From: engineering management
Subject: kick-off, foldable mini camera quadcopter

Toy shops want a camera quadcopter for beginners that folds small enough for a school bag or a gift box. It is flown from a handset or a phone. We plan 300,000 a year. Handset and packaging are separate projects.

Targets:
- Folded, it fits a 150 × 125 × 100 mm box. Open, it is at most 330 mm from side to side across the turning rotors, for use in a living room.
- At most 125 g ready to fly.
- 0.11 h of brisk flight on one charge, at a mean draw of 19 W.
- Full thrust on a fresh charge is at least 1.6 times the weight.
- It survives a landing that puts 20 N on one foot.
- It sends 720p pictures to a phone. The view can be set anywhere from level to at least 40° down.
- The user swaps the battery without tools and charges it from our stock micro-USB B lead at 5 V.
- Owners fit spare blades themselves, and must be able to check by touch which blade goes where.
- A blocked rotor must not overheat anything. The toy must pass EN 62115.

It is used indoors, or outdoors in calm, dry weather.

Factory cost is to stay under US$9 for the aircraft. Expect this to rule out some attractive solutions.

We are a toy moulder with hand assembly. Our tools can have side slides, but no collapsing or unscrewing cores. Each bench has one hand driver, so don't make people change bits.

The designer's answer:

**What the flight time asks for**

Brisk flight takes 19 W × 0.11 h = 2.09 Wh. A single 600 mAh lithium polymer cell holds 0.6 × 3.7 = 2.22 Wh, weighs 15 g and charges from 5 V. Two cells in series need 8.4 V to charge, so the stock lead would need a step-up converter. I take one cell. The margin is only 6%, so the rotors must be efficient.

I budget 96 g. Estimates for the parts are less kind: shells 26, arms 41, rotors 11, pack 20.5, boards and leads 7.5 and camera 3 g make 109 g. I therefore check thrust at 110 g.

**Large slow rotors, geared**

The cheapest drive is a small propeller on the motor shaft. For a given thrust, ideal power rises as the diameter falls, so 80 mm rotors need 124/80 = 1.55 times the power of 124 mm ones. A hover that I estimate at 12 W would then take 19 W. I choose 124 mm. Front rotors stand 169 mm apart and rear ones 149 mm, and the front and rear discs pass about 13 mm apart.

A rotor this size takes about 4.7 mN·m at its full 7,300 rpm. The 8 × 16 mm coreless brushed motor stalls at 4.5 mN·m, so it can't drive the rotor directly. At 39,000 rpm it gives about 1 mN·m. A 9-tooth pinion on a 48-tooth gear turns that into 1 × 5.33 × 0.88 = 4.7 mN·m. Brushless motors would last longer, but each needs a three-phase controller. The cost aim decides for brushed motors, with one transistor each.

**A motor that lies in the arm**

An upright motor with spur gears needs a pod deeper than its own 16 mm, and the folded arms have to pass each other. I lay the motor along the arm instead, where the beam is 10.8 mm wide and the pod 12.6 mm high. It drives a crown gear of module 0.3. A straight pinion on a crown gear needs no exact position along its axis, which suits hand assembly. The pinion is PA6 and the crown acetal, both moulded, and they run dry.

The rotor shaft is headed from 1.5 mm stainless wire and runs in two oil-filled bronze bushes in one moulded tube. A rubber pad on the arm's cover holds the motor up in its saddles.

**Folding four arms past each other**

The front arms fold rearward by 120.5° and the rear arms forward by 113.5°. On upright hinges they would collide: the front pod's underside is 29.6 mm above the floor, while the rear arm's root reaches about 38 mm. So the hinges lean, 9.5° in front and 8° behind. Folding then lifts the front pods by about 21 mm and lowers the rear ones by about 15 mm. The rear arms fold first.

The front arms slope down toward their pods. Their rotor axes lean outward by 5°, which raises the inboard edge of the disc by 62 × tan 5° = 5.4 mm, clear of the arm.

Each knuckle turns on two cones, one from the shell below and one from the piece above. A 10 mm screw joins them into one post, so the shells can't spread. A stainless spring leaf drops into a groove at each end of the fold. I estimate that it lets go at 45 mN·m, against 10 at most from the rotor. The motor leads pass round the post inside the knuckle.

The legs are fixed under the pods. Folding legs would pack flatter but add four hinges. Fixed ones cost height: folded, the aircraft is about 90 mm tall.

**Blades that owners can replace**

The blades are polypropylene, which bends in a knock. Each swings on a 3 mm post between two hub plates, so it gives way when it hits something and folds for packing. Diagonal rotors turn alike. A dimple under each clockwise blade matches one under its arm.

**Battery below, electronics above**

The pack slides in from the tail, under the flight board. A pack with a flying lead is cheaper, but the user must then find and plug a small connector. Here two gold-plated phosphor bronze springs under the board press on pads on the pack, with about 2.4 N each. A moulded latch keeps the pack in.

The pack is closed all round its cell and welded. It holds the charger, a 15 A fuse and a protection switch that opens at about 12 A; full throttle takes about 7.5 A. The controller cuts all motors when one draws over 3 A for 0.1 s. Behind that, each motor has its own 2 A slow fuse on the flight board.

The camera hangs under the nose. A servo would add cost and weight, so the user tilts it by hand. Its bracket's ears stand 0.75 mm from the housing and squeeze a 1 mm O-ring on each side by a quarter, for friction. The video board sits behind it in the belly, over cooling slots.

**Shells and tools**

At 300,000 a year every housing part is injection moulded. Most are ABS with walls of 0.9 to 1.1 mm. The belly cover carries no load, so it is polypropylene at 0.8 mm. The lamp lenses are polycarbonate. Side slides form the few undercuts, such as the gap over the battery latch. The leaves and contacts are stamped, and the pads die-cut.

All 42 screws have a 1.4 mm thread and the same head, in lengths of 4, 5 and 10 mm, so one bit serves every bench.

**Assembly and service**

Each arm is built alone: bushes, cap, motor, then gear and shaft from below. The lower hub is pressed on against a shim that leaves 0.08 mm of end float, while the arm is still open. Cover, blades and upper hub follow. The arms go onto the lower shell's cones. The flight board is screwed in and plugged up, then the nose and upper shell close the hinges. Camera, video board and belly cover go on from below, and the pack last.

Two screws free a pair of blades, and two more open the belly.

**Check against the brief**

- Folded size: met, about 135 × 112 × 90 mm in a box of 150 × 125 × 100 mm.
- Open width: met, about 294 mm of the 330 mm allowed.
- Mass: about 109 g by estimate, to be weighed.
- Flight time: 2.22 Wh against 2.09 Wh, to be tested. But 19 W is 5.1 A, 8.6 times the cell's one-hour rate, at which it gives less than rated. The cell gives less when cold or old, too. If it falls short, the pack must grow to take a larger cell.
- Thrust: 4 × 0.55 N over 1.08 N is 2.0 times the weight, to be tested. It falls as the cell empties.
- 20 N on a foot: about 77 mm from a front hinge this is 1.5 N·m. I estimate 35 MPa on the knuckle's seats, where ABS yields at about 40 MPa. Bending of the hinge post and the arm's neck has still to be worked out; to be tested.
- Camera: the tilt is met, level to 45° down where 40° is asked. The camera module gives 720p; sending that to a phone is to be tested.
- Battery swap: it needs no tools, but the latch's force is to be tested.
- Micro-USB B charging at 5 V: the pack has an opening for the socket; the charger is to be tested.
- Blade check by touch: to be tested, as the dimples are 1.4 mm across and only 0.3 mm deep.
- Blocked rotor and EN 62115: not met yet, and still to be tested. The cut-off depends on firmware that is still to be written. If that hangs or a transistor shorts, a blocked motor goes on drawing about 6.5 A, which the pack's 12 A switch lets pass. So each motor has its own fuse. The 1.8 A of full throttle is 90% of its rating, above the 75% usual for steady current; 6.5 A is 3.25 times its 2 A, and a slow fuse of this kind opens within 3 s at three times its rating. In 3 s the motor takes up to 6.5 × 3.7 × 3 = 72 J, which would warm its 3.7 g by about 42 K, and the winding by more. But copper that is 42 K warmer passes only 6.5 / 1.16 = 5.6 A, 2.8 times the rating, so the fuse may open later and the motor get hotter still. Before release each motor must pass a blocked-rotor test with its transistor bridged, and the fuses must outlast repeated starts and full throttle. If either fails, each motor needs a thermal cut-out in place of its fuse, as a larger fuse would open later still.
- Tools and driver: met, with slides only and one bit.
- Cost: not costed, so the US$9 limit is open until parts, moulding and assembly are priced. Brushed motors, moulded gears and the hand-set camera serve it.

The weak spots are the brushes and dry gears, which will wear, and the balance. An endurance run before release must show how long brushes and gears last. The centre of mass lies an estimated 5 mm ahead of the rotors' centre, and the controller has to trim that out.

design.py (build123d, millimetres) builds the pieces and their assembly, and ends with product, the parts list, where each made piece names the folder of its shop programs. Its other words: bodies: what moves as one, the first standing still; joins: how the copies of a body hold; joints: a tree, each at 0 in the pose drawn; after: joints that move first; holds_by: the pair that keeps a setting, or hand, or load; stops: copies that meet at the end of a range; couples: gears, screws, belts and cables; cables: drawn only; order: each copy with the way it comes from, and how far; show: about six seconds of the product at work; comes_out: pulls right out; bends: pressed aside as the other moves; limbs: a latch, tab or flap that bends as part of its piece; yearly: how many are made in a year; spec: the ratings, loads, sizes and flows of such a product; drives: what moves each axis; tools: tool points with their payload; balances: it walks, flies, swims or balances. Part 1 of 3:

FILE: design.py
"""Folding toy camera quadcopter. The nose points to -y; the aircraft's left is +x."""
import math
from functools import cache
from typing import NamedTuple

from build123d import *


CUT, KEEP = Mode.SUBTRACT, Mode.INTERSECT
SIDES = (1, -1)                       # left, right
FAR = 150                             # reach of cutting tools
WALL, STOUT_WALL, DRAFT, SEAM, PLAY, LEAD_IN = 1.0, 1.1, 1.0, 0.2, 0.1, 0.3
ROOF_WALL, NOSE_WALL, BELLY_WALL = 0.9, 1.05, 0.8   # the belly cover carries no load, and is of PP

# Thread-forming screws, which lock in the threads that they form, and their bosses
SCREW_D, SCREW_L, SHORT_SCREW_L, HINGE_SCREW_L = 1.4, 5, 4, 10
PILOT_D, CLEAR_D, HEAD_BORE_D, BOSS_D, TUBE_D, SEAT, HEAD_SINK = 1.1, 1.6, 3.0, 3.2, 4.8, 1.2, 1.4

Z_KEEL, Z_BILGE, Z_DECK, Z_CHINE, Z_WAIST, Z_NOSE = 23.5, 26.6, 36.3, 39.3, 40.5, 42.6
Y_MOUTH, Y_TONGUE, Y_SHOULDER, Y_BELLY, Y_TAIL, Y_STERN = -62.5, -40, -14.6, 10, 33, 43
X_WAIST, X_SHOULDER = 17.6, 25
# Left halves of the plans, from the nose back
LUG = [(X_WAIST, 11.5), (24.3, 20.5), (24.1, 32), (16.6, 38.3)]
STERN = (12.8, Y_STERN)
WAIST_PLAN = [(X_WAIST, -45), (X_WAIST, Y_BELLY), LUG[-1], STERN]
HULL_PLAN = [(X_WAIST, -30), *LUG, STERN]
KEEL_PLAN = [(15, -30), (15, 11.5), (16.5, 20.5), (16.5, 32), (15, 38), (11.8, 41.6)]
LUG_PLAN = [(15.5, 8.7), LUG[1], LUG[2], (14.5, 40)]
CORNER, CORNER_END = (X_SHOULDER, -25.2), (15.5, -11.6)
SHOULDER_PLAN = [(X_SHOULDER, -90), CORNER, CORNER_END]
DECK_PLAN = [(18, -90), (18, -27.5), (12, -18.9)]
HOOD_PLAN = [(15, -76.6), (24.6, -63.4), (X_SHOULDER, -53), CORNER, CORNER_END]
TONGUE_PLAN = [(14.1, Y_TONGUE), (16.9, Y_SHOULDER)]
TAIL_PLAN = [(16.3, Y_TAIL - 4), (16.1, 38.2), (9.5, 45.8)]
SIDE_LEAN, HOOD_LEAN, CORNER_R = 4, 3, 1.2
# Roof sections: y, top of the crown, crease (x, z), a point down the facet (x, z)
SPINE = [(-42, 57.2, 14.2, 56.5, 20, 49.5), (-28, 58.3, 14.3, 57.4, 20, 49.2), (-14, 58.8, 14, 58, 20, 49), (0, 58.8, 13.2, 58, 20, 49),
         (16, 57.9, 11.9, 57.3, 20, 49), (33, 56, 9.7, 55.5, 20, 48), (47, 54.1, 8.4, 53.7, 20, 46.5)]
HOOD = [(-78, 49.6, 14.6, 49, 27, 47.4), (-64, 53.7, 14.4, 53, 27, 50.5), (-52, 55.9, 14.3, 55.2, 27, 51.2), (-40, 57, 14.1, 56.2, 27, 51.1),
        (-26, 56.2, 14, 55.3, 27, 50), (-10, 54.5, 14, 53.7, 27, 48.8)]
Z_TONGUE = 52.5                       # the upper shell's tongue ends above this
LUG_ROOF = [(26, 42.9), (12, 46.2)]   # x, z
Z_TAIL = 47
FIN_W, WING = 9.3, [(Y_TAIL - 1, 56, 48.2), (47, 48.6, 44.5)]   # wing rows: y, z at the fin, z at x = 20
LIP = [(-64.3, 49.7), (-76, 48.7)]    # y, z of the nose panel's lower edge over the bezel
VENTS, VENT_SIZE, VENT_SLANT = (-0.8, -5.1, -9.4), (3.3, 1.6), -35
# Belly cover: front end at the rim and at the foot, height of the foot at both ends
BELLY_FRONT, BELLY_Z, BELLY_X, BELLY_CHAMFER = (-51.5, -44.5), (17.4, 20.6), (17.4, 16.1), 1.8
BILGE_POCKETS = (5.5, -0.5, -25)
# Rear feet: x, y at the keel and at the sole
FOOT_TOP, FOOT_SOLE, Z_FOOT, FOOT_WINDOW = (10.6, 15.6, 18, 34), (11.4, 15, 21.5, 32), 16, (25, 30.5, 18.4, 20.6)

# Arm windows in plan. Their ends stop the arms, but a folded front arm rests with its pod on the tail cap.
# The front window runs round the shoulder's corner so that the arm can fold
FRONT_WINDOW = [(19, -43.7), (30, -48.8), (30, -15), (24, -15), (18.7, -18.7), (20.3, -22.6)]
RECESS_WALL = [(16.7, -24.6), (19.7, -21.7), (18.9, -21), (16, -23.8)]   # closes it behind the knuckle
REAR_WINDOW = [(15, 24), (18.3, 8), (30, 8), (30, 38.6), (17.3, 28.3)]
RECESS_FLOOR = [(17.4, 11), (26, 11), (26, 23), (17.8, 23), (17.4, 17.5)]   # ahead of the rear knuckle
RECESS_CORE = (19.8, 19.6, 28.6)      # x, y and top of the hole that cores it

# Inside the body
BAY_X, BAY_Y, BAY_Z, BAY_TOP, RAIL_X = 11.5, -20.7, 30, 41.35, 8
SILL_X, SILL_Z, MOUTH_CHAMFER = 5.1, 26.3, 0.6
KEEL_VENTS, KEEL_VENT_Y, BAY_WINDOW = (-5.2, -2.6, 0, 2.6, 5.2), (14, 36), (-8.5, 8.5, -18.5, 2)
DECK_VENTS = [(-6.5, 6.5, -60, -49.5), (-11, 11, -29, -23), (2, 11, -42, -36)]
BELLY_SLOTS, BELLY_ROWS = (-13.5, 2.8, 6, 29), (-17, 8, 6, 6.5)   # y of the middle, pitch, count, length
BELLY_SLOT_W, BELLY_ROW_X, BELLY_VENTS = 1.7, 11, [(13.3, 21), (10.2, 21.5)]   # vents beside the camera: x, z
BOARD_LEDGES, WAIST_KEY, NOSE_KEY = (-18, -2, 7.5), (-11, -5), (-61, -58)      # y
HOOD_SCREWS, WAIST_SCREW, TAIL_SCREW, Z_HOOD_BOSS = [(20.5, -54), (18.2, -20.3)], (14.5, 6), (5.5, 37), 42
BOARD_T, BOARD_Z, BOARD_X, BOARD_Y, BOARD_SCREW = 0.8, 43.7, 12.5, (-35, 20), (9.8, -32.3)
VIDEO_Z, VIDEO_X, VIDEO_Y, VIDEO_SCREWS = 23.6, 11.5, (-35, 7.6), (-32.3, 5)
BRACKET_SCREW, BRACKET_PEG, LEAD_HOLE = (6, -46.5), (9, -52.5), (-8.5, -0.5, -42, -37.5)
LEDGE, LEDGE_Z = (-5, 5, Y_TONGUE - 1.6, Y_TONGUE + 2), (55, 56.2)   # on the nose panel, under the tongue
NOTCH_BEAD, BEAD_T = [(4, -41.5), (15.8, -41.5), (17.8, -31), (14, -31), (13, -39), (4, -39)], 2.5   # stiffens the nose panel round the tongue's corners
TAIL_LAMP, DECK_NOTCH = (38.6, 49.8), (8.3, 14, Y_TAIL, 39)   # y of its flange, z; beside the tail cap's screws
GRILLE_TAB = (-62.6, -61.2)           # y of the nose panel's tabs

# Arm hinges: a cone from each shell, the two screwed together into one post, and a leaf whose hump drops into a groove at each end of the fold.
# A landing with 20 N on one leg presses the knuckle's seats on the post with about 35 MPa.
# In a groove the leaf holds the knuckle up against its pad with 5 N, and lets go at about 45 mN m; the rotor asks 10 at most
STUD_D, STUD_CONE, PAD_D, HINGE_PLAY = 4.6, 10.5, 5.3, 0.25
KNUCKLE_ROOF, HINGE_SEAT = 2.2, 6     # the length of the upper seat; how far under the knuckle's middle the screw's head bears
LEAF_T, LEAF_W, LEAF_TIP, LEAF_R, LEAF_BEND, LEAF_RUN, LEAF_FLANK = 0.3, 3.6, 1.8, 1.2, 40, 6.3, 0.3
LEAF_AT, LEAF_SEAT, LEAF_LEDGE = 4.7, 0.78, 0.8
LEAF_FREE = 4                         # degrees that the hump is bent further than it sits in a groove: 0.26 mm
LEAF_TAIL, LEAF_EYE_W, LEAF_EYE_R, LEAF_HOLE_D = 1.6, 3, 1.2, 1.4   # the leaf's front end is staked, so that it stays in the shell while an arm is off
STAKE_D, STAKE_HEAD, STAKE_GAP = 1.25, (1.9, 0.6), 0.2   # the head is set clear of the leaf, which rocks on its ledge
LEAF_LEGS, LEAF_BENDS = (LEAF_RUN + LEAF_TAIL, LEAF_FLANK, LEAF_FLANK, LEAF_RUN), (LEAF_BEND, -2 * LEAF_BEND, LEAF_BEND)
DETENT_DEPTH, DISC_T = 0.35, 1.9

# Battery pack, closed all round its cell
PACK_X, PACK_Y, PACK_Z, PACK_WALL = 11.25, (-20.55, 48.2), (30.05, 35.6, 41.1), 0.9
PACK_GRIP, GRIP_RIBS = (7, 44.2), (44.8, 46, 47.2)   # half width at the end, y where it begins to narrow; y of the ribs on top
WELD_RIDGE, WELD_MELT = (0.56, 0.16, 0.35), 0.05   # the lid's energy director: width at root and tip, height; how far each flank melts into the tray's narrower groove
CELL, CELL_Y, CELL_Z = (20, 47, 8.5), -4, PACK_Z[0] + WALL   # it lies on the stouter floor over the latch, and on its tape ahead of that
THERMISTOR, THERMISTOR_Y, THERMISTOR_LEAD = (3.6, 15, 0.5), -2, (0.9, -7.4)   # a film, taped on the cell
PACK_BOARD_X, PACK_BOARD_Y, PAD_Z, CELL_LEAD = 10, (-19.5, -6), 39.2, (8.2, -7.5)   # the lid leaves 1 mm over the solder joints
# The latch's barb stands 1.2 behind the sill, and about 3 N on the tab free it
LATCH_X, LATCH_Y, LATCH_Z, LATCH_T, LATCH_CATCH, LATCH_BARB, LATCH_LIFT = 4.5, (24, 48), 26.5, (2.2, 1.1), 41, 1.4, 5.2   # thick at root and tip
LATCH_GUSSET, LATCH_RIBS = 11, (44.2, 45.8, 47.4)
CONTACT_X, CONTACT_Y, CONTACT_W, CONTACT_T, CONTACT_R = 6.5, -1, 3, 0.4, 0.8
CONTACT_LEGS, CONTACT_BENDS = (1, 2.8, 11.7, 2.8), (90, -20, 55)   # pin, foot, blade, tip
CONTACT_FREE = 4                      # degrees that the blade is bent further than it sits: 0.8 mm and 2.4 N on the pad
CONTACT_PIN_W, CONTACT_NECK, CONTACT_HOLE_D = 1.3, 0.4, 2
CONTACT_SLOT_W, CONTACT_SLOT_END = 6.4, -9.9   # a blade may stray by 1.7 to each side


class Series(NamedTuple):
    """A family of keyed plugs."""
    pitch: float
    end: float        # from the last pin to the socket's end
    depth: float
    height: float     # of the socket
    top: float        # of the plug in it


# JST EH for the motors (3 A, on AWG 26) and Molex PicoBlade for the rest (1 A), and their places on the boards
EH, PICO, LEAD_D = Series(2.5, 2.5, 3.8, 6, 8.1), Series(1.25, 1.5, 3.2, 4.2, 5.7), 1
MOTOR_SOCKETS = [(9.6, -25.8), (9.6, 14.9)]
FUSE, FUSE_AT = (3.2, 1.6, 1), [(9.6, -18), (9.6, 8)]   # a 1206 chip beside each motor's socket
LAMP_SOCKET, TAIL_SOCKET, LINK_SOCKET = (3.4, -32.6), (0, 1.4), (-10, -8.4)
SUPPLY_SOCKET, CAMERA_SOCKET = (-6.3, -27.5), (1.7, -27.5)
BAROMETER, FOAM, PAD_CORNER = (9.2, -9.2), (5, 5, 3), 0.5   # the foam is stuck under a rib of the upper shell, and its bare face lies on the sensor

# Nose bezel: sections (distance ahead, left half in x and z)
BEZEL = [(61, [(17.6, 36.3), (23.6, 39.2), (23.4, 52)]), (68.5, [(14.6, 36.5), (19.8, 40), (19.6, 51)]), (75, [(14.4, 40.8), (16.3, 41.6), (16.1, 50)])]
LAMP_X, LAMP_Z, LAMP_FRONT, LAMP_FACE, LAMP_ROOT = 20, 45, 72.4, 6.8, (15, 25.2, 38.9, 50.8)
LENS_D, LENS_L, LENS_SEAT, LAMP_D = 5.2, 3.4, 69.4, 3
GRILLE_W, GRILLE_H, GRILLE_Z, GRILLE_T, GRILLE_SLOT, GRILLE_PITCH = 30, 5, 44.5, 1.6, 0.8, 1.45
GRILLE_BOSS_X, BEZEL_NOTCH = 12, (13.5, 71.8)

# Power button
BUTTON_Y, BUTTON_D, BUTTON_TOP = -27.3, 9.2, 58.3
BUTTON_SEAT, BUTTON_FLANGE_D, BUTTON_FLANGE_T, BUTTON_TRAVEL = 56.5, 11, 1.1, 0.25
BUTTON_FLOAT = 0.35                   # over the flange, so that no stack of tolerances holds the switch down
BUTTON_EAR, BUTTON_EAR_W, BUTTON_EYE_D, BUTTON_STAKE = 6.9, 3.6, 1.6, (2.3, 0.5)   # it slides on two studs of the upper shell, whose staked heads keep it there

# Camera. The ears squeeze an O-ring on each side by a quarter
PIVOT_Y, PIVOT_Z, CAMERA_DOWN, CAMERA_TILT = -58, 28.3, 20, 45
CAMERA_W, CAMERA_H, CAMERA_BACK, CAMERA_FRONT, RING_D, RING_FRONT = 20.2, 14, 6, 7, 11, 8.4
EAR_X, EAR_T, EAR_R, PIVOT_CAP_D, PIVOT_CAP_X, PIVOT_CAP_RIM = 10.85, 1.55, 4.9, 10, 17, 4.5
CAMERA_WALL = 1.1
CHIN_W, CHIN_Y, CHIN_Z = 27.6, -69.4, 31.2
TRUNNION_D, TRUNNION_X, O_RING, CAMERA_SCREW, CAMERA_SEAT = 4, 7.6, (5, 1), (6.4, 3.6), 2.2
SPIGOT_X, PEG_D, PEG_GRIP = 10.7, 3.4, 0.1   # each O-ring sits on a spigot, and the cap's peg is pressed into that up to a shoulder
SENSOR_W, SENSOR_Z, BARREL_D, BARREL_Z, STOP_LUG = 8, (1, 4), 6, 6.9, (3.8, 5.1, 20)
PLUG_WAY = (7.2, 3.6)                 # in the camera's back, for its lead and plug


class Arm(NamedTuple):
    """A left arm. Its own origin is the middle of the pod's top, with x outward and z along the rotor."""
    pod: tuple        # place of that origin
    heading: float    # from abeam, rearward
    droop: float      # outward lean of the rotor axis
    hinge: tuple      # middle of the knuckle
    lean: tuple       # the hinge's lean, and the heading that it leans to
    fold: float
    neck: float       # height of the knuckle
    plan: tuple       # beam and neck
    back: tuple       # x, z along the top
    rim: tuple        # x, z along the underside
    root: tuple       # where the top steps down to the neck: x, slant in plan
    leg: tuple        # x of the foot's inner and outer face
    screws: tuple     # x, y of the cover's screws behind the motor and beside the knuckle
    notch: tuple      # angles between which the leads leave the knuckle
    wall: float
    floor: float      # of its cover


# The hinges lean so that the rear arms fold under the front ones
BEAM = 5.4                            # half width at the underside
FRONT = Arm((84.6, -68.2, 42.2), -25, 5, (20, -30.3, 45), (9.5, -55), 120.5, 8.6,
            ((-3, -BEAM), (-3, BEAM), (-77.5, BEAM), (-67.5, -BEAM)),
            ((0, -1.2), (-47, 3.5), (-70, 4.2)), ((-9.5, -12.6), (-56, -10)), (-56.3, -25), (3.7, 8.2), ((-31, 0), (-67.5, 1.4)), (90, 240), 1.05, WALL)
REAR = Arm((74.4, 68.2, 36.6), 39, 2, (20.3, 24.5, 34.2), (8, -90), -113.5, 7,
           ((-3, -BEAM), (-3, BEAM), (-27, BEAM), (-69.5, 4.8), (-69.5, -4.8), (-27, -BEAM)),
           ((0, -0.6), (-30, 0.8), (-70, 3)), ((-9.5, -12.6), (-54, -11.3)), (-55.5, 0), (1.9, 7.3), ((-31, 0), (-62.5, 0)), (80, 226), WALL, STOUT_WALL)
KNUCKLE_R, POD_R, POD_H, ARM_BEVEL = 5, 9.1, 12.6, 0.45
ARM_VENT_X, ARM_VENT_Y, ARM_VENT = (-13, -19, -25), 2.3, (3, 2.2)
COVER_VENT_X, COVER_VENT_Y, COVER_VENT_D = (-12, -19, -23.8), 2.1, 1.2
COLLAR_Z, COLLAR_R, COVER_RIB = -9.3, 6.8, (-30, 2.85, 0.8)   # top and inner radius; end, inner face and last height of the ribs
STOP_RIB = (-61.2, -60.2, -6, -3.1)   # backs a front arm's wall where that meets its stop
LUG_Y, LUG_D, LUG_SPLIT = -10.6, 4.8, -5.2            # screw lug on the pod's front side
SOCKET_W, SOCKET_X, SOCKET_Z = 4.8, 10.4, (-10.6, -5.8)   # socket for a propeller guard
SWELL_X, SWELL_R, SWELL_TOP = 2.7, 8, -4.6            # the pod swells round that socket
DIMPLE_D, DIMPLE_DEPTH, DIMPLE_R, DIMPLE_X = 1.4, 0.3, 14.6, -38   # a dimple under each clockwise blade and under its arm matches spares to rotors
LEG_TOP, LEG_W, LEG_R = (1, 8.9), (9.4, 7), 2.2
CAP_R, CAP_TOP_R, CAP_MOUTH_R, CAP_H, CAP_SKIRT, CAP_SPOKES = 8.6, 6.5, 5.7, 2.8, 1.1, (4.6, 6)

# Drive: the motor lies along the arm and turns a crown gear
MOTOR_D, MOTOR_L, MOTOR_X, MOTOR_Z, MOTOR_SHAFT_D, MOTOR_SHAFT_L, SADDLES = 8, 16, -9.1, -5.6, 1, 4, (-10.7, -22)
CUSHION, CUSHION_X, CUSHION_GAP = (7, 3, 1.5), -17, 1.1   # the rubber pad that holds the motor up in its saddles
MODULE, PINION_TEETH, CROWN_TEETH, SHIFT, BACKLASH, PRESSURE = 0.3, 9, 48, 0.3, 0.1, 20
PINION_L, PINION_X, CROWN_HUB, CROWN_WEB = 3, -8.6, (-9.6, -5.8), (-8.6, -7.7)
CROWN_FACE = (6.3, 6.9, 7.7)          # radii at which a tooth begins, reaches its full height, and ends
CROWN_HOLES, CROWN_HOLE_D = (4.1, 6), 2.6
BUSH_BORE, BUSH_D, BUSH_L, BUSH_Z, BEARING_TUBE_D = 1.5, 4, 2, (-5.8, 0), 6
WIRE_D, SHAFT_D, SHAFT_TIP_D, SHAFT_Z, SHAFT_HEAD = 1.5, 1.46, 1.36, (-9.6, 2.3, 8.4), (2.3, 0.5)
DEDENDUM = 1.35                       # modules. The teeth engage by 0.6, and the contact ratio is 1.34, or 1.25 with the gear dropped by its end float
JOURNAL_Z = -6                        # where the ground part of the shaft begins
END_FLOAT = 0.08                      # thrust holds the gear against the lower bush, as drawn; a shim sets this gap when the hub is pressed on
GRIP, KNURL_GRIP, PINION_GRIP, GLUE_GAP = 0.05, 0.02, 0.03, 0.05   # of press fits and glued seats, on the diameter
HOOK_Y, HOOK_W, HOOK_T, HOOK_CATCH, HOOK_BARB = 5.7, 2, 1.2, -4.4, 0.4

# Propeller, in the arm's heights. The blades rise a little rather than drooping, to clear the arms
HUB_Z, HUB_TOP, HUB_W, HUB_L, HUB_TAB, PIVOT_R = (4.3, 5.5, 7.3, 8.5), 10, 8, 22, 15.8, 7.5
EYE_R, EYE_PLAY, POST_D, HUB_NECK_D, HUB_NECK_Z = 2.9, 0.06, 3, 7.4, BUSH_Z[1] + BUSH_L + END_FLOAT
HUB_CORE = (5.5, 3.9)                 # diameter and depth of the groove that cores the lower hub
HUB_REST = (26.4, 4.4)                # the lower hub reaches out under the blades' roots, so that a stopped blade hangs by less than 1 degree
# Blade sections: radius, leading edge (y, z), trailing edge (y, z), camber, thickness
BLADE = [(9.5, 2.4, 6.4, -2.4, 6.4, 0.02, 1.2), (11.8, 2.6, 6.4, -2.6, 6.4, 0.03, 1.3), (14.5, 5.6, 6.7, -4.6, 5.6, 0.15, 1.3), (17.5, 7.4, 7.1, -6.5, 4.2, 0.5, 1.2),
         (21, 7.7, 7.7, -8.3, 3.4, 0.9, 1.1), (40, 6, 8.8, -6.3, 5.7, 0.8, 1), (62.5, 3.9, 9.1, -3.9, 7.4, 0.45, 0.8)]
PROP_R, BLADE_EDGE, BLADE_STATIONS, TIP_R = 62, 0.7, 20, 1.5


# ---------------------------------------------------------------- outlines and drafted solids

def tan(degrees):
    return math.tan(math.radians(degrees))


def polar(r, degrees, centre=(0, 0)):
    return (centre[0] + r * math.cos(math.radians(degrees)), centre[1] + r * math.sin(math.radians(degrees)))


def both(half):
    """A whole outline from its left half."""
    return [*half, *((-x, y) for x, y in reversed(half))]


def rect(x0, x1, y0, y1):
    (x0, x1), (y0, y1) = sorted((x0, x1)), sorted((y0, y1))
    return [(x0, y0), (x1, y0), (x1, y1), (x0, y1)]


def bevelled(points, by):
    """An outline with its corners cut off."""
    toward = lambda p, q: tuple(Vector(p) + (Vector(q) - Vector(p)).normalized() * by)[:2]
    return [toward(b, q) for a, b, c in zip([points[-1], *points], points, [*points[1:], points[0]]) for q in (a, c)]


def inset(points, by):
    """An anticlockwise outline with each side moved inward."""
    out = []
    for a, b, c in zip([points[-1], *points], points, [*points[1:], points[0]]):
        u, v = (Vector(b) - Vector(a)).normalized(), (Vector(c) - Vector(b)).normalized()
        p = Vector(b) + Vector(-u.Y - v.Y, u.X + v.X) * (by / (1 + u.dot(v)))
        out.append((p.X, p.Y))
    return out


def outline(points, level, r=0):
    """The closed wire through points, at a height or on a sloping plane, with corners of radius r."""
    def lift(p):
        if not isinstance(level, Plane):
            return Vector(p.X, p.Y, level)
        o, n = level.origin, level.z_dir
        return Vector(p.X, p.Y, o.Z - (n.X * (p.X - o.X) + n.Y * (p.Y - o.Y)) / n.Z)
    corners = []
    for a, b, c in zip([points[-1], *points], points, [*points[1:], points[0]]):
        u, v = (Vector(a) - Vector(b)).normalized(), (Vector(c) - Vector(b)).normalized()
        half = math.radians(u.get_angle(v)) / 2
        run, rise = r / math.tan(half), r / math.sin(half) - r
        corners.append([lift(Vector(b) + step) for step in (u * run, (u + v).normalized() * rise, v * run)])
    edges = []
    for this, following in zip(corners, [*corners[1:], corners[0]]):
        if r:
            edges.append(Edge.make_three_point_arc(*this))
        edges.append(Edge.make_line(this[2], following[0]))
    return Wire(edges)


def stack(*levels, at=Plane.XY):
    """The ruled solid through levels of (outline, height, corner radius)."""
    return Solid.make_loft([at * outline(*level) for level in levels], ruled=True)


def tapered(points, z0, z1, angle=DRAFT, r=0, at=Plane.XY):
    """An outline at z0 that narrows by its draft toward z1."""
    return stack((points, z0, r), (inset(points, abs(z1 - z0) * tan(angle)), z1, r), at=at)


def rib(points, root, tip, angle=DRAFT / 2 + 0.1, at=Plane.XY):
    """A rib, or the steel of a pocket, whose outline is given at its tip."""
    return tapered(points, tip, root, -angle, at=at)


def post(x, y, root, tip, d, angle=0.8 * DRAFT, at=Plane.XY):
    """A boss, or the pin of a hole, whose diameter is given at its tip."""
    way = at.z_dir * math.copysign(1, root - tip)
    base = Plane(at.from_local_coords((x, y, tip)), x_dir=at.x_dir, z_dir=way)
    length = abs(root - tip)
    return Solid.make_cone(d / 2, d / 2 + length * tan(angle), length, base) if angle else Solid.make_cylinder(d / 2, length, base)


def hole(x, y, z0, z1, d, at=Plane.XY):
    return post(x, y, z0, z1, d, 0, at)


def pilot(x, y, mouth, end):
    """The cored hole in a boss, in which a screw forms its thread."""
    return post(x, y, mouth, end, PILOT_D + 0.05 - 2 * abs(end - mouth) * tan(0.7 * DRAFT), 0.7 * DRAFT)


def block(x0, x1, y0, y1, z0, z1, at=Plane.XY):
    return Solid.extrude(Face(at * outline(rect(x0, x1, y0, y1), z0)), at.z_dir * (z1 - z0))


def across(points, plane, half=FAR):
    """A side view drawn on plane, run through to both sides."""
    return Solid.extrude(Face(plane * outline(points, -half)), plane.z_dir * 2 * half)


def below(plane, height=0):
    return block(-FAR, FAR, -FAR, FAR, height - FAR, height, plane)


def above(plane, height=0):
    return block(-FAR, FAR, -FAR, FAR, height, height + FAR, plane)


def paired(*shapes):
    """Left-hand features and their mirror images."""
    return [*shapes, *(s.mirror(Plane.YZ) for s in shapes)]


def roof(rows, wall):
    """All below a crowned roof with a facet down each side, or below its inner face."""
    wires = []
    for y, top, x1, z1, x2, z2 in rows:
        p = inset([(x2, 20), (x2, z2), (x1, z1), (0, top), (-x1, z1), (-x2, z2), (-x2, 20)], wall)
        p = [Vector(x, y, z) for x, z in p]
        lines = [Edge.make_line(p[i], p[(i + 1) % 7]) for i in (4, 5, 6, 0, 1)]
        wires.append(Wire([Edge.make_three_point_arc(*p[2:5]), *lines]))
    return Solid.make_loft(wires)


# ---------------------------------------------------------------- places

def arm_place(arm, side=1):
    x, y, z = arm.pod
    return Pos(side * x, y, z) * Rot(0, 0, arm.heading if side > 0 else 180 - arm.heading) * Rot(0, arm.droop, 0)


def hinge_plane(arm, side=1):
    """Through the middle of the knuckle, with z along the hinge and y toward the tail."""
    x, y = polar(tan(arm.lean[0]), arm.lean[1])
    return Plane((side * arm.hinge[0], *arm.hinge[1:]), x_dir=(1, 0, -side * x), z_dir=(side * x, y, 1))


def knuckle_plane(arm):
    """The hinge's plane in the arm's own coordinates."""
    return Plane(arm_place(arm).inverse() * hinge_plane(arm).location)


def floor_plane(arm):
    return Plane(arm_place(arm).inverse())


CAMERA_PLANE = Plane((0, PIVOT_Y, PIVOT_Z), x_dir=(1, 0, 0), z_dir=(0, *polar(-1, CAMERA_DOWN)))


# ---------------------------------------------------------------- the skin; with a wall, the room inside it

@cache
def under_seam():
    """All below the seam between the lower shell and the pieces that close it."""
    lug_z = lambda y: REAR.hinge[2] + (REAR.neck / 2 + PLAY) / math.cos(math.radians(REAR.lean[0])) + (y - REAR.hinge[1]) * tan(REAR.lean[0])
    y0, y1 = LUG[0][1] + 0.6, LUG[-1][1] - 0.8
    return across([(-FAR, -FAR), (FAR, -FAR), (FAR, Z_WAIST), (y1 + 0.2, Z_WAIST), (y1, lug_z(y1)), (y0, lug_z(y0)), (y0 - 0.2, Z_WAIST),
                   (Y_SHOULDER, Z_WAIST), (Y_SHOULDER - 0.1, Z_NOSE), (-FAR, Z_NOSE)], Plane.YZ)


@cache
def mouth(lower=0):
    """The room that the bezel takes, ahead of the shells and under the nose panel's lip."""
    (y0, z0), (y1, z1) = LIP
    return across([(-FAR, 0), (Y_MOUTH + 0.7, 0), (Y_MOUTH, Z_NOSE), (y0, z0 - lower), (-FAR, z0 - lower + (z1 - z0) * (-FAR - y0) / (y1 - y0))], Plane.YZ)


@cache
def upper_skin(wall=0, lug_wall=0):
    with BuildPart() as lugs:
        add(tapered(inset(both(LUG_PLAN), lug_wall - 0.1), 34, 50, 1.5, CORNER_R - lug_wall / 2))
        add(across(inset(both([(LUG_ROOF[0][0], 20), *LUG_ROOF]), lug_wall), Plane.XZ), mode=KEEP)
    with BuildPart() as skin:
        add(tapered(inset(both(WAIST_PLAN), wall - (Z_WAIST - 33) * tan(SIDE_LEAN)), 33, 61, SIDE_LEAN))
        add(roof(SPINE, wall), mode=KEEP)
        add(lugs.part)
    return skin.part


@cache
def hood_skin(wall=0):
    with BuildPart() as skin:
        add(tapered(inset(both(HOOD_PLAN), wall - 2 * tan(HOOD_LEAN)), Z_NOSE - 2, 60, HOOD_LEAN))
        add(roof(HOOD, wall), mode=KEEP)
    return skin.part


@cache
def tail_skin(wall=0):
    wings = [Plane.XZ * outline(inset(both([(20, 30), (20, edge), (FIN_W - 1, ridge)]), wall), -y) for y, ridge, edge in WING]
    with BuildPart() as skin:
        add(tapered(inset(both([(FIN_W + 1.2, Y_TAIL - 5), (FIN_W - 0.4, 48)]), wall), Z_TAIL - 3, 60, 2))
        add(Solid.make_loft(wings, ruled=True))
        add(roof(SPINE, wall), mode=KEEP)
        add(tapered(inset(both(TAIL_PLAN), wall - 0.1), Z_TAIL - 2, 59, 2), mode=KEEP)
    return skin.part


@cache
def lower_skin(wall=0):
    hull, shoulder = both(HULL_PLAN), both(SHOULDER_PLAN)
    with BuildPart() as skin:
        add(stack((inset(both(KEEL_PLAN), wall * 0.5), Z_KEEL + wall), (inset(hull, wall + 0.4), Z_BILGE + wall * 0.7), (inset(hull, wall - 0.2), 46)))
        add(rib(rect(-FAR, FAR, -FAR, Y_BELLY + wall), 10, Z_DECK + wall), mode=CUT)
        add(stack((inset(both(DECK_PLAN), wall * 0.2), Z_DECK + wall), (inset(shoulder, wall + 0.15), Z_CHINE + wall * 0.7), (inset(shoulder, wall - 0.2), 47)))
        add(rib(inset(rect(-BAY_X - WALL, BAY_X + WALL, BAY_Y - WALL, Y_BELLY + 4), wall), Z_DECK + 3, BAY_Z - WALL + wall))
        for side in SIDES:
            top, sole = (rect(side * x0, side * x1, y0, y1) for x0, x1, y0, y1 in (FOOT_TOP, FOOT_SOLE))
            add(stack((inset(sole, wall), Z_FOOT + wall, 1.3 - wall), (inset(top, wall), Z_KEEL + 1.5, 1.3 - wall)))
    return skin.part


def belly_plane(lift=0):
    (y0, y1), (z0, z1) = (BELLY_FRONT[1], Y_BELLY), BELLY_Z
    return Plane((0, y0, z0 + lift), x_dir=(1, 0, 0), z_dir=(0, z0 - z1, y1 - y0))


@cache
def belly_skin(wall=0):
    rim = rect(-BELLY_X[0], BELLY_X[0], BELLY_FRONT[0], Y_BELLY - 0.15)
    foot = rect(-BELLY_X[1], BELLY_X[1], BELLY_FRONT[1], Y_BELLY - 0.5)
    return stack((inset(foot, BELLY_CHAMFER + wall * 0.4), belly_plane(wall), 1), (inset(foot, wall), belly_plane(BELLY_CHAMFER + wall * 0.4), 1),
        (inset(rim, wall), Z_DECK + 1, 1))


@cache
def bezel_skin(wall=0):
    """Built on the plane XZ, whose z points ahead."""
    front = LAMP_FACE / 2
    face = rect(LAMP_X - front, LAMP_X + front, LAMP_Z - front, LAMP_Z + front)
    lamp = stack((inset(rect(*LAMP_ROOT), wall), 60.5, 1.2), (inset(face, wall), LAMP_FRONT, 2.3 - wall), at=Plane.XZ)
    with BuildPart() as skin:
        add(stack(*((inset(both(half), wall), ahead) for ahead, half in BEZEL), at=Plane.XZ))
        add(block(-FAR, FAR, -FAR, FAR, BEZEL[-1][0] - wall, FAR, Plane.XZ), mode=CUT)
        add(paired(lamp))
    return skin.part


@cache
def camera_skin(wall=0):
    w, h = CAMERA_W / 2, CAMERA_H / 2
    level = lambda dx, dy, z, r: (inset(rect(dx - w, w - dx, dy - h, h - dy), wall), z, r - wall)
    return stack(level(2, 2.5, wall - CAMERA_BACK, 2.5), level(0.06, 0.1, wall * 0.4 - 3.5, 2.5), level(0, 0, 0, 2.5), level(0.07, 0.12, 4 - wall * 0.4, 2.5),
        level(2.6, 1.2, CAMERA_FRONT - wall, 3.5))


@cache
def under_rim(arm, lift=0):
    """All below an arm's underside, or below a face that lies higher by lift."""
    (x0, z0), (x1, z1) = arm.rim
    with BuildPart() as neck:
        add(above(knuckle_plane(arm), lift - arm.neck / 2))
        add(block(-FAR, x1 + 2, -FAR, FAR, -FAR, FAR), mode=KEEP)
    with BuildPart() as under:
        add(across(inset([(-FAR, -FAR), (FAR, -FAR), (FAR, z0), (x0, z0), (x1, z1), (x1 - 12, z1 + 12), (-FAR, z1 + 12)], -lift), Plane.XZ, 60))
        add(neck.part, mode=CUT)
    return under.part


def pod(wall, top):
    return post(0, 0, -POD_H - 3, top, 2 * (POD_R - wall - (POD_H + top) * tan(DRAFT)), DRAFT)


@cache
def arm_plan(arm, wall=0):
    """The drafted sides of beam and knuckle."""
    knuckle, low, high = knuckle_plane(arm).origin, -POD_H - 3, 8
    with BuildPart() as sides:
        add(tapered(inset(list(arm.plan), wall - 3 * tan(DRAFT)), low, high))
        add(post(knuckle.X, knuckle.Y, low, high, 2 * (KNUCKLE_R - wall - (high - knuckle.Z) * tan(DRAFT)), DRAFT))
    return sides.part


def arm_bevels(arm):
    """What is taken off the two upper edges of the beam."""
    (x0, y0), (x1, y1) = arm.plan[-1], arm.plan[-2]
    half = lambda x: BEAM if arm is FRONT or x > x0 else -y0 + (y0 - y1) * (x - x0) / (x1 - x0)
    corners = [(x, half(x) - (z + POD_H) * tan(DRAFT), z) for x, z in arm.back]
    bevel = stack(*(([(y - ARM_BEVEL - 0.5, z + 0.5), (y + 0.5, z - ARM_BEVEL - 0.5), (y + 0.5, z + 0.5)], x) for x, y, z in corners), at=Plane.YZ)
    return [bevel, bevel.mirror(Plane.XZ)]


@cache
def arm_skin(arm, wall=0):
    step = Plane((arm.root[0], 0, 0), x_dir=polar(1, arm.root[1]), z_dir=(*polar(1, arm.root[1] - 90), 0))
    top = arm.back[-1][1] - 0.6
    with BuildPart() as neck:
        add(below(knuckle_plane(arm), arm.neck / 2 - wall))
        add(block(-FAR, arm.root[0] + 6, -30, 30, -30, 30), mode=KEEP)
        if arm is REAR:
            add(below(floor_plane(arm), arm.hinge[2] + arm.neck / 2 + 0.8 - wall), mode=KEEP)
    with BuildPart() as skin:
        add(across(inset([(-90, -30), (0, -30), *arm.back], wall), Plane.XZ, 25))
        add(across(inset([(-25, -40), (FAR, -40), (FAR, 20), (20 - top, 20), (-25, top - 25)], wall), step, 40), mode=KEEP)
        add(neck.part)
        add(arm_plan(arm, wall), mode=KEEP)
        if not wall:
            add(arm_bevels(arm), mode=CUT)
        add(pod(wall, -wall))
    return skin.part


def leg_room(arm):
    inner, outer = arm.leg[0] + WALL, COLLAR_R - 0.1
    foot = rect(inner, min(arm.leg[1] - WALL, outer - 0.4), WALL - LEG_W[1] / 2, LEG_W[1] / 2 - WALL)
    top = rect(LEG_TOP[0] + WALL, outer, 1.3 * WALL - LEG_W[0] / 2, LEG_W[0] / 2 - 1.3 * WALL)
    sole = floor_plane(arm).intersect(Axis((outer, 0, 0), (0, 0, 1))).Z
    return stack((bevelled(foot, 0.5), sole + 2), (bevelled(top, 1.6), 2 - POD_H))


# ---------------------------------------------------------------- windows, hinge seats and bosses

def window(arm, plan, way):
    """What an arm's neck sweeps of the lower shell (way 1) or of the piece above (way -1)."""
    seam = Z_NOSE if arm is FRONT else arm.hinge[2]
    with BuildPart() as room:
        add(tapered(inset(plan, -12 * tan(DRAFT)), seam + way * 12, seam - way * 9))
        add(above(hinge_plane(arm), -arm.neck / 2 - HINGE_PLAY) if way > 0 else below(hinge_plane(arm), arm.neck / 2 + PLAY), mode=KEEP)
    return room.part


def hinge_stud(arm, way):
    """A pad up to the knuckle's lower (way 1) or upper face, and the cone that the knuckle turns on. The two cones meet in its middle."""
    plane, (x, y, z) = hinge_plane(arm), arm.hinge
    face = -way * arm.neck / 2 - (HINGE_PLAY if way > 0 else 0)
    base = plane.from_local_coords((0, 0, face))
    with BuildPart() as stud:
        add(post(base.X, base.Y, base.Z - way * 9, base.Z + way, PAD_D + (way < 0)))
        if way > 0:
            add(post(x, y, base.Z - 9, base.Z + 1, TUBE_D))
        add((below if way > 0 else above)(plane, face), mode=KEEP)
        add(post(0, 0, face, way, STUD_D - (arm.neck + 2) * tan(STUD_CONE), STUD_CONE, plane))
        add((above if way > 0 else below)(Plane.XY, z), mode=CUT)
    return stud.part


def hinge_pilots(arm, depth):
    x, y, z = arm.hinge
    return paired(pilot(x, y, z - 0.1, z + depth))


def stud_hole(arm, way):
    face = -way * arm.neck / 2
    return post(0, 0, face - way * 0.5, face + way * 2.5, STUD_D + PLAY - 5 * tan(STUD_CONE), STUD_CONE, knuckle_plane(arm))


def strip(legs, bends, r, t):
    """The side view of a bent strip that starts along +x: a face, with its edges at half the thickness to each side of the centre line."""
    point, heading, sides = Vector(0, 0), 0, ([], [])
    off = lambda p, angle, by: p + Vector(polar(by, angle + 90))
    for run, bend in zip(legs, (*bends, 0)):
        end = point + Vector(polar(run, heading))
        for edges, by in zip(sides, (t / 2, -t / 2)):
            edges.append(Edge.make_line(off(point, heading, by), off(end, heading, by)))
        if bend:
            radius = math.copysign(r + t / 2, bend)
            centre = off(end, heading, radius)
            for edges, by in zip(sides, (t / 2, -t / 2)):
                edges.append(Edge.make_three_point_arc(*(off(centre, heading + bend * k, by - radius) for k in (0, 0.5, 1))))
            end = off(centre, heading + bend, -radius)
        point, heading = end, heading + bend
    ends = [Edge.make_line(sides[0][i] @ u, sides[1][i] @ u) for i, u in ((0, 0), (-1, 1))]
    return Face(Wire([*sides[0], *sides[1], *ends]))


LEAF_HALF = LEAF_RUN + polar(LEAF_FLANK, LEAF_BEND)[0] + polar(2 * LEAF_R + LEAF_T, LEAF_BEND)[1]
LEAF_EYE_AT = LEAF_EYE_W / 2 - LEAF_HALF - LEAF_TAIL


def leaf_seats(arm):
    """The ledges under the detent leaf: a plain one at its eye, and one with a low fence, in which its other end slides."""
    plane, face = hinge_plane(arm), -arm.neck / 2
    plan = lambda *sizes: [tuple(plane.from_local_coords((x, y, face - LEAF_SEAT)))[:2] for x, y in rect(*sizes)]
    x0, x1, end = -LEAF_AT - LEAF_TIP / 2 - SEAM, -LEAF_AT + LEAF_TIP / 2 + SEAM, LEAF_HALF + 0.15
    with BuildPart() as seats:
        add(rib(plan(x0 - 0.9, x1 + 0.9, LEAF_HALF - LEAF_LEDGE, end + 0.9), Z_FOOT, arm.hinge[2]))
        add(below(plane, face - HINGE_PLAY + 0.08), mode=KEEP)
        add(rib(rect(x0, x1, -end, end), face + 1, face - LEAF_SEAT, STUD_CONE, plane), mode=CUT)
        add(rib(plan(x0, x1, LEAF_EYE_AT - 1.6, LEAF_EYE_AT + LEAF_LEDGE), Z_FOOT, arm.hinge[2]) & below(plane, face - LEAF_SEAT))
    return seats.part


def leaf_stake(arm, headed):
    """The stud in the leaf's eye: with its head, or as it is moulded."""
    seat = Plane(hinge_plane(arm).location * Pos(-LEAF_AT, LEAF_EYE_AT, -arm.neck / 2 - LEAF_SEAT))
    (x, y, z), (head_d, head_h), neck = seat.origin, STAKE_HEAD, LEAF_T + STAKE_GAP
    with BuildPart() as stake:
        add(hole(x, y, z - 0.5, z + neck + (head_h / 2 if headed else head_h * (head_d / STAKE_D) ** 2), STAKE_D))
        if headed:
            add(hole(0, 0, neck, neck + head_h, head_d, seat))
    return stake.part


def recess_floor():
    with BuildPart() as floor:
        add(rib(RECESS_FLOOR, Z_KEEL, REAR.hinge[2]))
        add(below(hinge_plane(REAR), -REAR.neck / 2 - HINGE_PLAY), mode=KEEP)
    return floor.part


def seam_key(x, ends, root, seam, foot):
    """A tongue that stands inside the seam on each side, and its web to the wall."""
    y0, y1 = ends
    return paired(rib(rect(x - 0.9, x, y0, y1), root, seam + 1.5), block(x - 0.4, x + 0.8, y0 + SEAM, y1 - SEAM, foot, seam - 1))


def head_bore(x, y, seat, mouth, d=HEAD_BORE_D):
    return post(x, y, mouth, seat, d)


def lower_bores():
    """The holes that are cored from under the lower shell."""
    heads = [head_bore(*at, Z_HOOD_BOSS - SEAT, Z_DECK - 1) for at in HOOD_SCREWS]
    heads += [head_bore(*arm.hinge[:2], arm.hinge[2] - HINGE_SEAT, mouth_z - 1) for arm, mouth_z in ((FRONT, Z_DECK), (REAR, Z_KEEL))]
    return paired(*heads, head_bore(*RECESS_CORE, Z_KEEL - 1, 2.7), pilot(*BRACKET_SCREW, Z_DECK - 1, Z_DECK + 4.6))


def chine_notches():
    """Under the front arms the chine ends square, where the window's floor would shave it."""
    return paired(rib([(20.8, -44.55), FRONT_WINDOW[1], (30, -31), (22, -31)], 30, Z_NOSE - 1))


def lead_in(y, z, way, half=FAR):
    """The chamfer along an edge of the pack or its bay that lies at y, z. Way: the signs of y and z toward the open."""
    (dy, dz), c = way, MOUTH_CHAMFER
    return across([(y - dy * (c + 0.3), z + dz * 0.3), (y + dy * 0.6, z + dz * 0.3), (y + dy * 0.6, z - dz * (c + 0.6))], Plane.YZ, half)


def bay_mouth():
    return [lead_in(Y_STERN - 0.25, BAY_Z, (1, 1), BAY_X - 0.05), rib(rect(-BAY_X, BAY_X, Y_STERN - 3, FAR), 60, BAY_Z), rib(rect(-SILL_X, SILL_X, Y_STERN - 3, FAR), 60, SILL_Z)]


def lower_windows():
    return [*paired(window(FRONT, FRONT_WINDOW, 1), window(REAR, REAR_WINDOW, 1)), *bay_mouth()]


def foot_window(side, reach=FAR):
    y0, y1, z0, z1 = FOOT_WINDOW
    x = FOOT_SOLE[1] - 1.3 * WALL
    return rib([(y0 + 1.2, z0), (y1 - 0.6, z0), (y1, z1), (y0, z1)], side * reach, side * x, 1, Plane.YZ)


def tongue(grow=0):
    """The upper shell's share of the plan."""
    return tapered(inset(both([*TONGUE_PLAN, (TONGUE_PLAN[1][0] + 0.4, Y_SHOULDER + 4)]), -grow), Z_TONGUE - 4 * grow, 62, DRAFT * (-1 if grow else 1))


def aft_of_shoulders(grow=0):
    return rib(rect(-40, 40, Y_SHOULDER + 0.15 - grow, 60), 62, 30)


def corner_relief():
    """Squares the ends of the nose panel's corner walls."""
    return rib(both([(14.3, Y_SHOULDER - 2.3), (18.5, Y_SHOULDER + 0.65), (18.5, Y_SHOULDER + 3)]), 62, Z_NOSE)


def tail_room():
    return rib(rect(-30, 30, Y_TAIL + SEAM + 0.15, 60), Z_TAIL, 62)


def tail_step():
    """The room that the tail cap takes."""
    return rib(rect(-30, 30, Y_TAIL, 60), 62, Z_TAIL)


def lamp_saddle(root):
    """Half a seat for the 3 mm tail lamp."""
    y, z = TAIL_LAMP
    return rib(rect(-2.4, 2.4, y + 1.2, y + 3.2), root, z + math.copysign(0.3, root - z)) - hole(0, z, -50, -30, LAMP_D + GLUE_GAP, Plane.XZ)


def bay_lintel():
    return rib(rect(-BAY_X, BAY_X, Y_STERN - 3, 60), 30, BAY_TOP) + lead_in(Y_STERN, BAY_TOP, (1, -1), BAY_X - 0.05)


# ---------------------------------------------------------------- body

@cache
def bare_lower_shell():
    guide = BAY_X + WALL + 0.1
    with BuildPart() as fittings:
        add(paired(*(hinge_stud(arm, 1) for arm in (FRONT, REAR)), leaf_seats(FRONT), leaf_seats(REAR), recess_floor()))
        add(paired(*(post(*at, Z_DECK, Z_HOOD_BOSS, TUBE_D) for at in HOOD_SCREWS)))
        add(paired(post(*BOARD_SCREW, Z_DECK, BOARD_Z, BOSS_D), post(*BRACKET_SCREW, Z_DECK, Z_DECK + 5.5, BOSS_D)))
        # Ledges for the flight board, and the bay's side guides and rails
        add(paired(*(rib(rect(BAY_X + 0.15, guide, y - 1.7, y + 1.7), Z_DECK + 0.6, BOARD_Z) for y in BOARD_LEDGES)))
        add(paired(*(rib(rect(BAY_X + 0.1, guide, *ends), Z_KEEL, Z_DECK + 0.6) for ends in ((Y_BELLY + 0.7, Y_BELLY + 4.5), (FOOT_TOP[3], Y_STERN)))))
        add(paired(rib(rect(RAIL_X, RAIL_X + 0.9, Y_BELLY + 0.7, Y_STERN), Z_KEEL, BAY_Z)))
        add(lower_skin(WALL / 2), mode=KEEP)
    with BuildPart() as shell:
        add(lower_skin())
        add(under_seam(), mode=KEEP)
        add([lower_skin(WALL), mouth(), *lower_windows()], mode=CUT)
        add(fittings.part)
        # Tongues that locate the upper shell and the nose panel
        add(seam_key(X_WAIST - 1.2, WAIST_KEY, Z_DECK + 0.6, Z_WAIST, Z_DECK + 0.6))
        add(seam_key(X_SHOULDER - 1.5, NOSE_KEY, Z_CHINE - 0.4, Z_NOSE, Z_CHINE + 0.2))
        # Bosses for the video board and the belly cover
        for y, root in zip(VIDEO_SCREWS, (Z_DECK + 0.3, BAY_Z - 0.7)):
            add(post(0, y, root, VIDEO_Z + BOARD_T, BOSS_D + 0.2))
            add(pilot(0, y, VIDEO_Z, min(root - 0.4, VIDEO_Z + 6.5)), mode=CUT)
        add([*lower_bores(), *chine_notches(), *paired(hole(*HOOD_SCREWS[1], Z_HOOD_BOSS, Z_NOSE, BOSS_D + 2 * SEAM))], mode=CUT)
        add(paired(*(hole(*at, Z_DECK - 3, 45, CLEAR_D) for at in (*HOOD_SCREWS, WAIST_SCREW))), mode=CUT)
        add(paired(*(post(x, y, z - HINGE_SEAT - 1, z + 1, CLEAR_D - 0.05, 0.6) for x, y, z in (FRONT.hinge, REAR.hinge))), mode=CUT)
        add(paired(pilot(*BOARD_SCREW, BOARD_Z + 0.1, Z_DECK + 2 * WALL), hole(*BRACKET_PEG, Z_DECK - 1, Z_DECK + 2, 2.1)), mode=CUT)
        # Vents, the way for the video lead, and the windows in the feet
        add([block(x - 0.7, x + 0.7, *KEEL_VENT_Y, Z_KEEL - 1, Z_KEEL + 2) for x in KEEL_VENTS], mode=CUT)
        add([block(*BAY_WINDOW, BAY_Z - 2, BAY_Z + 1), *(block(*plan, Z_DECK - 1, Z_DECK + 2) for plan in (LEAD_HOLE, *DECK_VENTS))], mode=CUT)
        add([foot_window(side, 17) for side in SIDES], mode=CUT)
    return shell.part


def make_lower_shell(headed=True):
    with BuildPart() as shell:
        add([bare_lower_shell(), *paired(leaf_stake(FRONT, headed), leaf_stake(REAR, headed))])
    return shell.part

@cache
def bare_upper_shell():
    x, y = WAIST_SCREW
    with BuildPart() as fittings:
        add(paired(hinge_stud(REAR, -1), post(x, y, 60, Z_DECK + WALL, BOSS_D), rib(rect(x, X_WAIST, y - WALL / 2, y + WALL / 2), 60, Z_WAIST + 0.3)))
        # Ribs that hold the board down beside the contacts and at its rear edge, and guide the pack
        add(paired(rib(rect(BAY_X, BAY_X + 2.4, BOARD_LEDGES[1] - 0.45, BOARD_LEDGES[1] + 0.45), 60, BOARD_Z + BOARD_T)))
        add(paired(rib(rect(2.75, 3.75, BOARD_Y[1] + 0.3, BOARD_Y[1] + 3), 60, BAY_TOP), rib(rect(2.8, 3.7, BOARD_Y[1] - 1.2, BOARD_Y[1] + 1), 60, BOARD_Z + BOARD_T)))
        # Skirts along the tongue
        (x0, y0), (x1, y1) = TONGUE_PLAN
        add(paired(rib([(x0 - 1.3, y0 - 1), (x0 + 1, y0 - 1), (x1 + 1, y1), (x1 - 1.2, y1)], 60, Z_TONGUE) & tongue()))
        # Seat for the button, rib for the barometer's foam, deck for the tail cap
        add(post(0, BUTTON_Y, 60, BUTTON_SEAT + BUTTON_FLOAT, BUTTON_FLANGE_D + 0.6))
        add([rib(rect(-dx, dx, -dy, dy), 60, BOARD_Z + BOARD_T + FOAM[2]).moved(Pos(*BAROMETER)) for dx, dy in ((2, 0.4), (0.4, 2))])
        add(block(-20, 20, Y_TAIL + 0.8, Y_STERN, Z_TAIL - WALL, Z_TAIL))
        add(paired(block(*DECK_NOTCH, Z_TAIL - 2, Z_TAIL + 1)), mode=CUT)
        add(upper_skin(WALL / 2, WALL / 2), mode=KEEP)
    with BuildPart() as share:
        add([aft_of_shoulders(), tongue()])
    with BuildPart() as shell:
        add(upper_skin())
        add([upper_skin(ROOF_WALL, WALL), under_seam(), tail_step(), bay_lintel()], mode=CUT)
        add(share.part, mode=KEEP)
        add(fittings.part)
        # The tail lamp's saddle
        add(lamp_saddle(Z_TAIL - 0.5))
        add([*paired(pilot(x, y, Z_DECK + 0.9, Z_DECK + 7), hole(*TAIL_SCREW, Z_TAIL - 2, Z_TAIL + 1, CLEAR_D)), *hinge_pilots(REAR, 7.8)], mode=CUT)
        with BuildSketch(Plane.XY.offset(BUTTON_SEAT - 0.5)):
            with Locations((0, BUTTON_Y)):
                Circle(BUTTON_D / 2 + SEAM)
            with Locations(*((0, at) for at in VENTS)):
                SlotOverall(*VENT_SIZE, rotation=VENT_SLANT)
        extrude(amount=4, mode=CUT)
    return shell.part


def make_upper_shell(headed=True):
    """With the heads that keep the button, or with its two studs as they are moulded."""
    (head_d, head_h), neck = BUTTON_STAKE, BUTTON_SEAT - BUTTON_FLANGE_T - BUTTON_TRAVEL - STAKE_GAP
    with BuildPart() as shell:
        add(bare_upper_shell())
        for y in (BUTTON_Y - BUTTON_EAR, BUTTON_Y + BUTTON_EAR):
            add(hole(0, y, BUTTON_TOP - 0.6, neck - (head_h / 2 if headed else head_h * (head_d / STAKE_D) ** 2), STAKE_D))
            if headed:
                add(hole(0, y, neck, neck - head_h, head_d))
    return shell.part


def grille_tabs():
    return paired(rib(rect(GRILLE_BOSS_X - 2.2, GRILLE_BOSS_X + 2.2, *GRILLE_TAB), 58, GRILLE_Z - 1.6))


@cache
def make_nose_panel():
    with BuildPart() as fittings:
        add(paired(hinge_stud(FRONT, -1), *(post(*at, 58, Z_HOOD_BOSS, BOSS_D) for at in HOOD_SCREWS)))
        add([*grille_tabs(), *paired(rib(RECESS_WALL, 58, Z_NOSE), rib(NOTCH_BEAD, 58, Z_TONGUE - 1) - hood_skin(BEAD_T))])
        add(paired(rib(rect(GRILLE_BOSS_X + 1.4, GRILLE_BOSS_X + 2.7, GRILLE_TAB[0] + 0.3, GRILLE_TAB[1] + 3), 58, GRILLE_Z + 2)))
        add(hood_skin(WALL / 2), mode=KEEP)
    with BuildPart() as panel:
        add(hood_skin())
        add([hood_skin(NOSE_WALL), under_seam(), mouth(), *paired(window(FRONT, FRONT_WINDOW, -1))], mode=CUT)
        add(fittings.part)
        add([tongue(SEAM), aft_of_shoulders(SEAM), corner_relief()], mode=CUT)
        add(block(*LEDGE, *LEDGE_Z))
        add([*paired(*(pilot(*at, Z_HOOD_BOSS - 0.1, Z_HOOD_BOSS + 6) for at in HOOD_SCREWS)), *hinge_pilots(FRONT, 6.8)], mode=CUT)
        # Forks for the grille's screws
        add(paired(rib(rect(GRILLE_BOSS_X - CLEAR_D / 2, GRILLE_BOSS_X + CLEAR_D / 2, GRILLE_TAB[0] - 1, GRILLE_TAB[1] + 1), GRILLE_Z - 3, GRILLE_Z + CLEAR_D / 2)), mode=CUT)
    return panel.part


def tail_lamp_window():
    return rib(rect(-2.5, 2.5, Y_STERN, 50), Z_TAIL - 1, TAIL_LAMP[1] + 1.7)


@cache
def make_tail_cap():
    with BuildPart() as fittings:
        add(paired(post(*TAIL_SCREW, 58, Z_TAIL, BOSS_D)))
        add(lamp_saddle(58))
        add(tail_skin(WALL / 2), mode=KEEP)
    with BuildPart() as cap:
        add(tail_skin())
        add([tail_skin(WALL), tail_lamp_window()], mode=CUT)
        add(tail_room(), mode=KEEP)
        add(fittings.part)
        add(paired(pilot(*TAIL_SCREW, Z_TAIL - 0.1, Z_TAIL + 6)), mode=CUT)
    return cap.part


def belly_windows():
    """In the front wall: two vents on each side of the camera, and the ways for its lead and its bracket. In the rear wall: the way for the battery bay."""
    y0, y1, bay = BELLY_FRONT[0] - 3, BELLY_FRONT[1] + 1, BAY_X + WALL + SEAM
    vents = paired(*(rib(rect(x, x + BELLY_SLOT_W, y0, y1), 40, z) for x, z in BELLY_VENTS))
    return [*vents, rib(rect(-1.5, 1.5, y0, y1), 40, 26), rib(rect(-11.5, 11.5, y0, y1), 40, Z_DECK - 1.3), rib(rect(-bay, bay, Y_BELLY - 2, 20), 40, BAY_Z - WALL - SEAM)]


def bilge_pockets():
    top = lambda y: BELLY_Z[0] + (BELLY_Z[1] - BELLY_Z[0]) * (y - BELLY_FRONT[1]) / (Y_BELLY - BELLY_FRONT[1]) + BELLY_CHAMFER + 0.8
    return paired(*(rib(rect(BELLY_X[1] - 2.5, BELLY_X[0], y - 1.8, y + 1.8), 15, top(y)) for y in BILGE_POCKETS))


def belly_bores():
    return [head_bore(0, y, VIDEO_Z - SEAT, 15) for y in VIDEO_SCREWS]


@cache
def make_belly_cover():
    with BuildPart() as fittings:
        add([post(0, y, 16, VIDEO_Z, TUBE_D) for y in VIDEO_SCREWS])
        add(belly_skin(WALL / 2), mode=KEEP)
    with BuildPart() as cover:
        add(belly_skin())
        add([belly_skin(BELLY_WALL), above(Plane.XY, Z_DECK), *belly_windows()], mode=CUT)
        add(fittings.part)
        add([*belly_bores(), *(hole(0, y, 15, 30, CLEAR_D) for y in VIDEO_SCREWS)], mode=CUT)
        with BuildSketch(Plane.XY.offset(15)):
            y, pitch, count, length = BELLY_SLOTS
            with Locations((0, y)), GridLocations(pitch, 1, count, 1):
                SlotOverall(length, BELLY_SLOT_W, rotation=90)
            y, pitch, count, length = BELLY_ROWS
            with Locations((0, y)), GridLocations(2 * BELLY_ROW_X, pitch, 2, count):
                SlotOverall(length, BELLY_SLOT_W, rotation=90)
        extrude(amount=8, mode=CUT)
        add(bilge_pockets(), mode=CUT)
    return cover.part


def lens_seat():
    return paired(hole(LAMP_X, LAMP_Z, LENS_SEAT, LENS_SEAT + 2.4, LENS_D + GLUE_GAP, Plane.XZ),
        post(LAMP_X, LAMP_Z, 80, LENS_SEAT + 2.4, LENS_D + GLUE_GAP, 15, Plane.XZ) & below(Plane.XZ, LAMP_FRONT + 0.1))


def grille_seat():
    return rib(inset(rect(-GRILLE_W / 2, GRILLE_W / 2, GRILLE_Z - GRILLE_H / 2, GRILLE_Z + GRILLE_H / 2), -PLAY), 80, BEZEL[-1][0] - GRILLE_T, at=Plane.XZ)


@cache
def bezel_room(wall):
    with BuildPart() as room:
        add(bezel_skin(wall))
        add(mouth(wall + PLAY).moved(Pos(0, 4, 4 * (LIP[0][1] - LIP[1][1]) / (LIP[0][0] - LIP[1][0]))), mode=KEEP)
        add([block(-FAR, FAR, -FAR, FAR, BEZEL[-1][0] - GRILLE_T - wall, FAR, Plane.XZ), *paired(rib(rect(15.3, 30, 30, 60), 80, LENS_SEAT - wall, DRAFT, Plane.XZ))], mode=CUT)
    return room.part


def bezel_notch():
    """Takes out the part of the bezel's roof that the nose panel covers."""
    return rib(rect(-BEZEL_NOTCH[0], BEZEL_NOTCH[0], LAMP_Z, 60), 55, BEZEL_NOTCH[1], DRAFT, Plane.XZ)


@cache
def make_nose_bezel():
    with BuildPart() as bezel:
        add(bezel_skin())
        add(mouth(PLAY), mode=KEEP)
        add([bezel_room(STOUT_WALL), bezel_notch(), grille_seat(), *lens_seat()], mode=CUT)
        with BuildSketch(Plane.XZ.offset(LENS_SEAT - 1.5)):
            with Locations((0, LAMP_Z)):
                with GridLocations(2 * LAMP_X, 1, 2, 1):
                    Circle(2.1)
        extrude(amount=2, mode=CUT)
        with BuildSketch(Plane.XZ.offset(BEZEL[-1][0] - GRILLE_T - 1.5)):
            with Locations((0, GRILLE_Z)):
                Rectangle(2 * GRILLE_BOSS_X - 6, GRILLE_H - 1.6)
                with GridLocations(2 * GRILLE_BOSS_X, 1, 2, 1):
                    Circle(BOSS_D / 2 + 0.25)
        extrude(amount=2, mode=CUT)
    return bezel.part


@cache
def make_grille():
    """Its back lies on z = 0, and z points ahead."""
    reach = BEZEL[-1][0] - GRILLE_T + GRILLE_TAB[0] - 0.03
    with BuildPart() as grille:
        with BuildSketch():
            RectangleRounded(GRILLE_W, GRILLE_H, 0.4)
        extrude(amount=GRILLE_T - 0.1, taper=2)
        with BuildSketch(Plane.XY.offset(GRILLE_T - 0.7)):
            with GridLocations(1, GRILLE_PITCH, 1, 3):
                Rectangle(GRILLE_W - 1.6, GRILLE_SLOT)
        extrude(amount=1, mode=CUT)
        add(paired(post(GRILLE_BOSS_X, 0, 0.2, -reach, BOSS_D)))
        add(paired(pilot(GRILLE_BOSS_X, 0, -reach - 0.1, 5.5 - reach)), mode=CUT)
    return grille.part


@cache
def make_lamp_lens():
    socket_r = (LAMP_D + GLUE_GAP) / 2
    with BuildPart() as lens:
        with BuildSketch(Plane.XZ):
            with BuildLine():
                Polyline((0, LENS_L - 1.1), (socket_r, LENS_L - 1.1), (socket_r, 0), (LENS_D / 2 - 0.2, 0), (LENS_D / 2, 0.3), (LENS_D / 2, LENS_L - 0.6))
                RadiusArc((LENS_D / 2, LENS_L - 0.6), (0.3, LENS_L), -6)
                Polyline((0.3, LENS_L), (0, LENS_L), (0, LENS_L - 1.1))
            make_face()
        revolve(axis=Axis.Z)
    return lens.part
